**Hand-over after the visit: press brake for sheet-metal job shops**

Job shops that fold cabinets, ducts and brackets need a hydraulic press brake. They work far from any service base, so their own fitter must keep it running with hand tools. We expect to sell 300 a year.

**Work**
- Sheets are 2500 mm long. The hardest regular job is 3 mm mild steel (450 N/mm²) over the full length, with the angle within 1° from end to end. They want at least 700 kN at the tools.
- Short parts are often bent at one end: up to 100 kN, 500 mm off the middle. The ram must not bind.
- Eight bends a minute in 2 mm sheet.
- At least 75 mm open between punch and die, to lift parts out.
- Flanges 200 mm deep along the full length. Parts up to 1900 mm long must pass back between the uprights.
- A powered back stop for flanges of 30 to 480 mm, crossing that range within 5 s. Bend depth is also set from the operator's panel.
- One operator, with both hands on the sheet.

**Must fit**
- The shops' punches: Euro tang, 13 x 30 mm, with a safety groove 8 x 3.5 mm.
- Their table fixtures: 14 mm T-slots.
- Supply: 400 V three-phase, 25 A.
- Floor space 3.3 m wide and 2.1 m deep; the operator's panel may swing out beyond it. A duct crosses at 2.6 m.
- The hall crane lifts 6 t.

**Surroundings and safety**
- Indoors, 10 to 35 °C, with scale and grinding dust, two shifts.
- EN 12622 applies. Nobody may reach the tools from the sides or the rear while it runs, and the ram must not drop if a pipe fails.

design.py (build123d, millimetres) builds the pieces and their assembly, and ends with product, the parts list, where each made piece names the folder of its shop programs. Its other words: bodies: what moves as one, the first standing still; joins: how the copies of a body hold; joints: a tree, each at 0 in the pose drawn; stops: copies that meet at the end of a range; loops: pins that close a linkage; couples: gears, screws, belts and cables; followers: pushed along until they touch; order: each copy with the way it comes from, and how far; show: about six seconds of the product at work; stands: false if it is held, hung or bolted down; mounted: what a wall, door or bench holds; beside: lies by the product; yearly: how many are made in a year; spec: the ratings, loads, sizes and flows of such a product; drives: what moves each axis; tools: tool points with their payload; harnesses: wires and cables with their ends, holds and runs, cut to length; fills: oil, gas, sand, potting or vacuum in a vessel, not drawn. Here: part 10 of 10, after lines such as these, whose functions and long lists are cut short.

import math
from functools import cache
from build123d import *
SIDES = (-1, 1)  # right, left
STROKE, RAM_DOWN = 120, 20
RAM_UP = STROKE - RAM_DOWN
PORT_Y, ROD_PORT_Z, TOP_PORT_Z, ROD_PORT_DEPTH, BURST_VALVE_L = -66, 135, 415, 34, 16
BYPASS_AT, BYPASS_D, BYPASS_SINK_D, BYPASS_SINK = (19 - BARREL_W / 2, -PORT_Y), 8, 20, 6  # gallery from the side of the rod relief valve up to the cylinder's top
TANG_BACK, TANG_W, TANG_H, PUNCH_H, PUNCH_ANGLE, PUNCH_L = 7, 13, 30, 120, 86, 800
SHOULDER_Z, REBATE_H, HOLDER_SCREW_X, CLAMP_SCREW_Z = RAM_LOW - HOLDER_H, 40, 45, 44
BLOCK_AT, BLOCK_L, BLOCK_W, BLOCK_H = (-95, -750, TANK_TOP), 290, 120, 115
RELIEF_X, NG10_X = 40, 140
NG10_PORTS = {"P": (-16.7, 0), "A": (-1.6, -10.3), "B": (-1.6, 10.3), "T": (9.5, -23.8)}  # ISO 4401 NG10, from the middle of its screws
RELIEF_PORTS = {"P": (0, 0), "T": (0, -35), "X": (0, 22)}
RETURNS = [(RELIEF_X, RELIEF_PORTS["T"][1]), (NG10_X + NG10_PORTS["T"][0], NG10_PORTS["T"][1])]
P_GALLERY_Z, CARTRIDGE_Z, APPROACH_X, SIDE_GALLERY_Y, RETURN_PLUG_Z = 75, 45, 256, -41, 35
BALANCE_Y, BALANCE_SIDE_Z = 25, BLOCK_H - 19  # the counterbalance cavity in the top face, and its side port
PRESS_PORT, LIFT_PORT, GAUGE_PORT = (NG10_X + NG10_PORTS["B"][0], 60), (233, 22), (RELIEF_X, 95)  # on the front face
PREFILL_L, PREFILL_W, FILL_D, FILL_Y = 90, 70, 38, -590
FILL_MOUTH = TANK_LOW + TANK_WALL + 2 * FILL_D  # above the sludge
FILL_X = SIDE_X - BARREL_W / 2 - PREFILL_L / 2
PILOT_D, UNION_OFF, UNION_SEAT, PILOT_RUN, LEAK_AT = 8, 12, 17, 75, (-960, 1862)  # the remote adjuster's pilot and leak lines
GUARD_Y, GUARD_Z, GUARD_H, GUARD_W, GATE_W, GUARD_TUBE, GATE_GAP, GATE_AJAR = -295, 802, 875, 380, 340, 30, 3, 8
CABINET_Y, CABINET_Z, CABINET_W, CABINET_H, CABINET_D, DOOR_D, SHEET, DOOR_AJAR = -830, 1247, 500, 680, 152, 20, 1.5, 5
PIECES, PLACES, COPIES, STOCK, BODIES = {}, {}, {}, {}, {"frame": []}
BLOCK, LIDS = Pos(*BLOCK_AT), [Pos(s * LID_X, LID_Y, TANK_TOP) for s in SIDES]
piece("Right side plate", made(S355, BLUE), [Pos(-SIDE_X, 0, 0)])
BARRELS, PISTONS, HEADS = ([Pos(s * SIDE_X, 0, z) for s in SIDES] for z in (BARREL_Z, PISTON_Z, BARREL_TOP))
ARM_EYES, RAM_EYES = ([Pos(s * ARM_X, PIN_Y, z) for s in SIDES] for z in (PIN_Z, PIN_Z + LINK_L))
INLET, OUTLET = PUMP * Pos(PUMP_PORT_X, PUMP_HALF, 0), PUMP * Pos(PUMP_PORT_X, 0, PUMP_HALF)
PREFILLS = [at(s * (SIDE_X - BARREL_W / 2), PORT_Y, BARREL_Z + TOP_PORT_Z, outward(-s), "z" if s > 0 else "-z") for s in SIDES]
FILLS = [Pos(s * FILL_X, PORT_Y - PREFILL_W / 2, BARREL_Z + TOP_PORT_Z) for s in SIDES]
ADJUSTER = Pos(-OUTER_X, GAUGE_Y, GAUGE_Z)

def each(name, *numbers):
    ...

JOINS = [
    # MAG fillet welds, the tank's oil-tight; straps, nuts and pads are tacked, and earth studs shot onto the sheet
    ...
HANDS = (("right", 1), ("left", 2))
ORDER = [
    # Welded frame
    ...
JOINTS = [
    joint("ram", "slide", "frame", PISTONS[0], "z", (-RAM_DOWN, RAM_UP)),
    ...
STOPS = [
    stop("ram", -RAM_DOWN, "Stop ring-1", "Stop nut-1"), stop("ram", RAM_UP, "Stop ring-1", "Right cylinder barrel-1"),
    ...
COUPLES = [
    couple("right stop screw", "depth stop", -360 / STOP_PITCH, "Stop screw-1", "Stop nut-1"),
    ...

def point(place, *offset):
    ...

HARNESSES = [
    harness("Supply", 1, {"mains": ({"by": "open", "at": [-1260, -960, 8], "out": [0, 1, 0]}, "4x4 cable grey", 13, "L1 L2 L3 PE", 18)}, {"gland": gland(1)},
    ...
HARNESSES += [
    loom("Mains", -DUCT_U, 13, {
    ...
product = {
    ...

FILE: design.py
    "pieces": PIECES,
    "bodies": BODIES,
    "joins": JOINS,
    "joints": JOINTS,
    "stops": STOPS,
    "loops": [{"between": [f"{hand} link", "ram"], "at": list(RAM_EYES[k - 1].position), "axis": [1, 0, 0]} for hand, k in HANDS],
    "couples": COUPLES,
    "followers": [{"joint": "speed lever", "between": ["Switch lever-1", "Speed dog-1"], "toward": 1}, {"joint": "top lever", "between": ["Top switch lever-1", "Top dog-1"], "toward": -1}],
    "drives": [
        {"joint": "ram", "by": ["Right cylinder barrel-1", "Piston-1"], "rated": 800000, "peak": 840000, "speed": 70, "brake": True},  # two cylinders, held by seated valves; it falls at 70, presses at 9 and returns at 50
        {"joint": "depth stop", "by": ["Depth motor-1", "Depth motor output-1"], "rated": 12000, "peak": 24000, "speed": 0.42, "brake": False},  # set without load; worm and thread lock
        {"joint": "back gauge", "by": ["Gauge motor-1", "Gauge motor shaft-1"], "rated": 1800, "peak": 2700, "speed": 150, "brake": False},
        {"joint": "pump", "by": ["Pump motor-1", "Pump motor shaft-1"], "rated": 49, "peak": 108, "speed": 8700, "brake": False},
    ],
    "tools": [{"on": "Punch-2", "at": [0, 0, SHOULDER_Z - PUNCH_H + 2], "payload_kg": 150}],  # it lifts the die to turn it over
    "harnesses": HARNESSES,
    "order": ORDER,
    "show": [
        {"move": {"door": -DOOR_AJAR, "right gate": -GATE_AJAR, "ram": RAM_UP, "pump": 720}, "seconds": 1.5},
        {"move": {"back gauge": 400, "depth stop": 8, "boom": 25, "pendant": 40, "pump": 1440}, "seconds": 1.5},
        {"move": {"back gauge": 150, "pump": 1800}, "seconds": 0.8},
        {"move": {"ram": 15, "pump": 2340}, "seconds": 1.2},
        {"move": {"ram": 8 - RAM_DOWN, "pump": 2880}, "seconds": 1.2},
        {"move": {"ram": RAM_UP, "pump": 3600}, "seconds": 1.5},
    ],
    "fills": [{"in": "Tank trough-1", "of": "mineral oil", "litres": 170}],
    "stands": False,
    "mounted": [*each("Foot"), *each("Anchor stud")],
    "beside": ["Pedal shroud-1"],
    "spec": {
        "grams": 5000000,
        "volts": 400, "watts": 8500,
        "flows": [
            {"of": "oil", "bar": 1, "in": point(PLACES["Suction strainer"][0], 0, 0, 8), "out": point(INLET, 0, -10, 0), "bore": 22},
            {"of": "oil", "bar": 200, "in": point(OUTLET, 0, 0, -10), "out": point(BLOCK, NG10_X + NG10_PORTS["P"][0], 0, BLOCK_H - 5), "bore": 8},
            {"of": "oil", "bar": 200, "in": point(BLOCK, PRESS_PORT[0], NG10_PORTS["B"][1], BLOCK_H - 5), "out": point(PREFILLS[0], 0, 0, -20), "bore": 8},
            {"of": "oil", "bar": 200, "in": point(BLOCK, PRESS_PORT[0], NG10_PORTS["A"][1], BLOCK_H - 5), "out": point(BLOCK, APPROACH_X, -20, CARTRIDGE_Z), "bore": 8},
            {"of": "oil", "bar": 200, "in": point(BLOCK, LIFT_PORT[0], SIDE_GALLERY_Y, CARTRIDGE_Z), "out": point(BARRELS[1], -60, PORT_Y, ROD_PORT_Z), "bore": 8},
            {"of": "oil", "bar": 200, "in": point(BLOCK, PRESS_PORT[0], NG10_PORTS["A"][1], BLOCK_H - 5), "out": point(BLOCK, LIFT_PORT[0], BALANCE_Y - 18, BALANCE_SIDE_Z), "bore": 8},
            {"of": "oil", "bar": 200, "in": point(BLOCK, LIFT_PORT[0], BALANCE_Y, BLOCK_H - 45), "out": point(BARRELS[0], 60, PORT_Y, ROD_PORT_Z), "bore": 8},
            {"of": "oil", "bar": 200, "in": point(BLOCK, RELIEF_X, RELIEF_PORTS["X"][1], BLOCK_H - 5), "out": point(ADJUSTER, 0, -UNION_OFF, 0), "bore": 4},
            *[{"of": "oil", "bar": 200, "in": point(BLOCK, PRESS_PORT[0], NG10_PORTS["A"][1], BLOCK_H - 5), "out": point(elbow, 0, 0, -8), "bore": 4} for elbow in PLACES["Release elbow"]],
            *[{"of": "oil", "bar": 290, "in": point(valve, 0, 0, -75), "out": point(valve, 0, 0, -38), "bore": 8} for valve in PLACES["Rod relief valve"]],
            *[{"of": "oil", "bar": 200, "in": point(barrel, s * BYPASS_AT[0], BYPASS_AT[1], ROD_PORT_Z + 16), "out": point(barrel, -s * 35, BYPASS_AT[1], TOP_PORT_Z), "bore": 6} for s, barrel in zip(SIDES, BARRELS)],
            {"of": "oil", "bar": 3, "in": point(BLOCK, *RETURNS[1], BLOCK_H - 5), "out": point(BLOCK, *RETURNS[1], -200), "bore": 8},
            {"of": "oil", "bar": 1, "in": [-FILL_X, FILL_Y, FILL_MOUTH + 10], "out": point(FILLS[0], 0, 8, 0), "bore": 30},
        ],
        "mates": [["Punch-2", "Euro punch"], ["Punch holder-6", "Euro clamp"], ["Table-1", "T-slot 14"], ["Bell housing-1", "IEC 132 B5 bell"], ["Bell housing-1", "SAE A mount"], ["Valve block-1", "NG10 subplate"]],
        "work": [{"drive": "ram", "by": "fluid", "out": "ram", "travel": STROKE, "newtons": 800000, "rated": 804000}],
        "loads": [{"in": "Right cylinder barrel-1", "bar": 200}, {"in": "Left cylinder barrel-1", "bar": 200}, {"on": "Die-1", "newtons": 800000, "way": [0, 0, -1]}],
    },
}
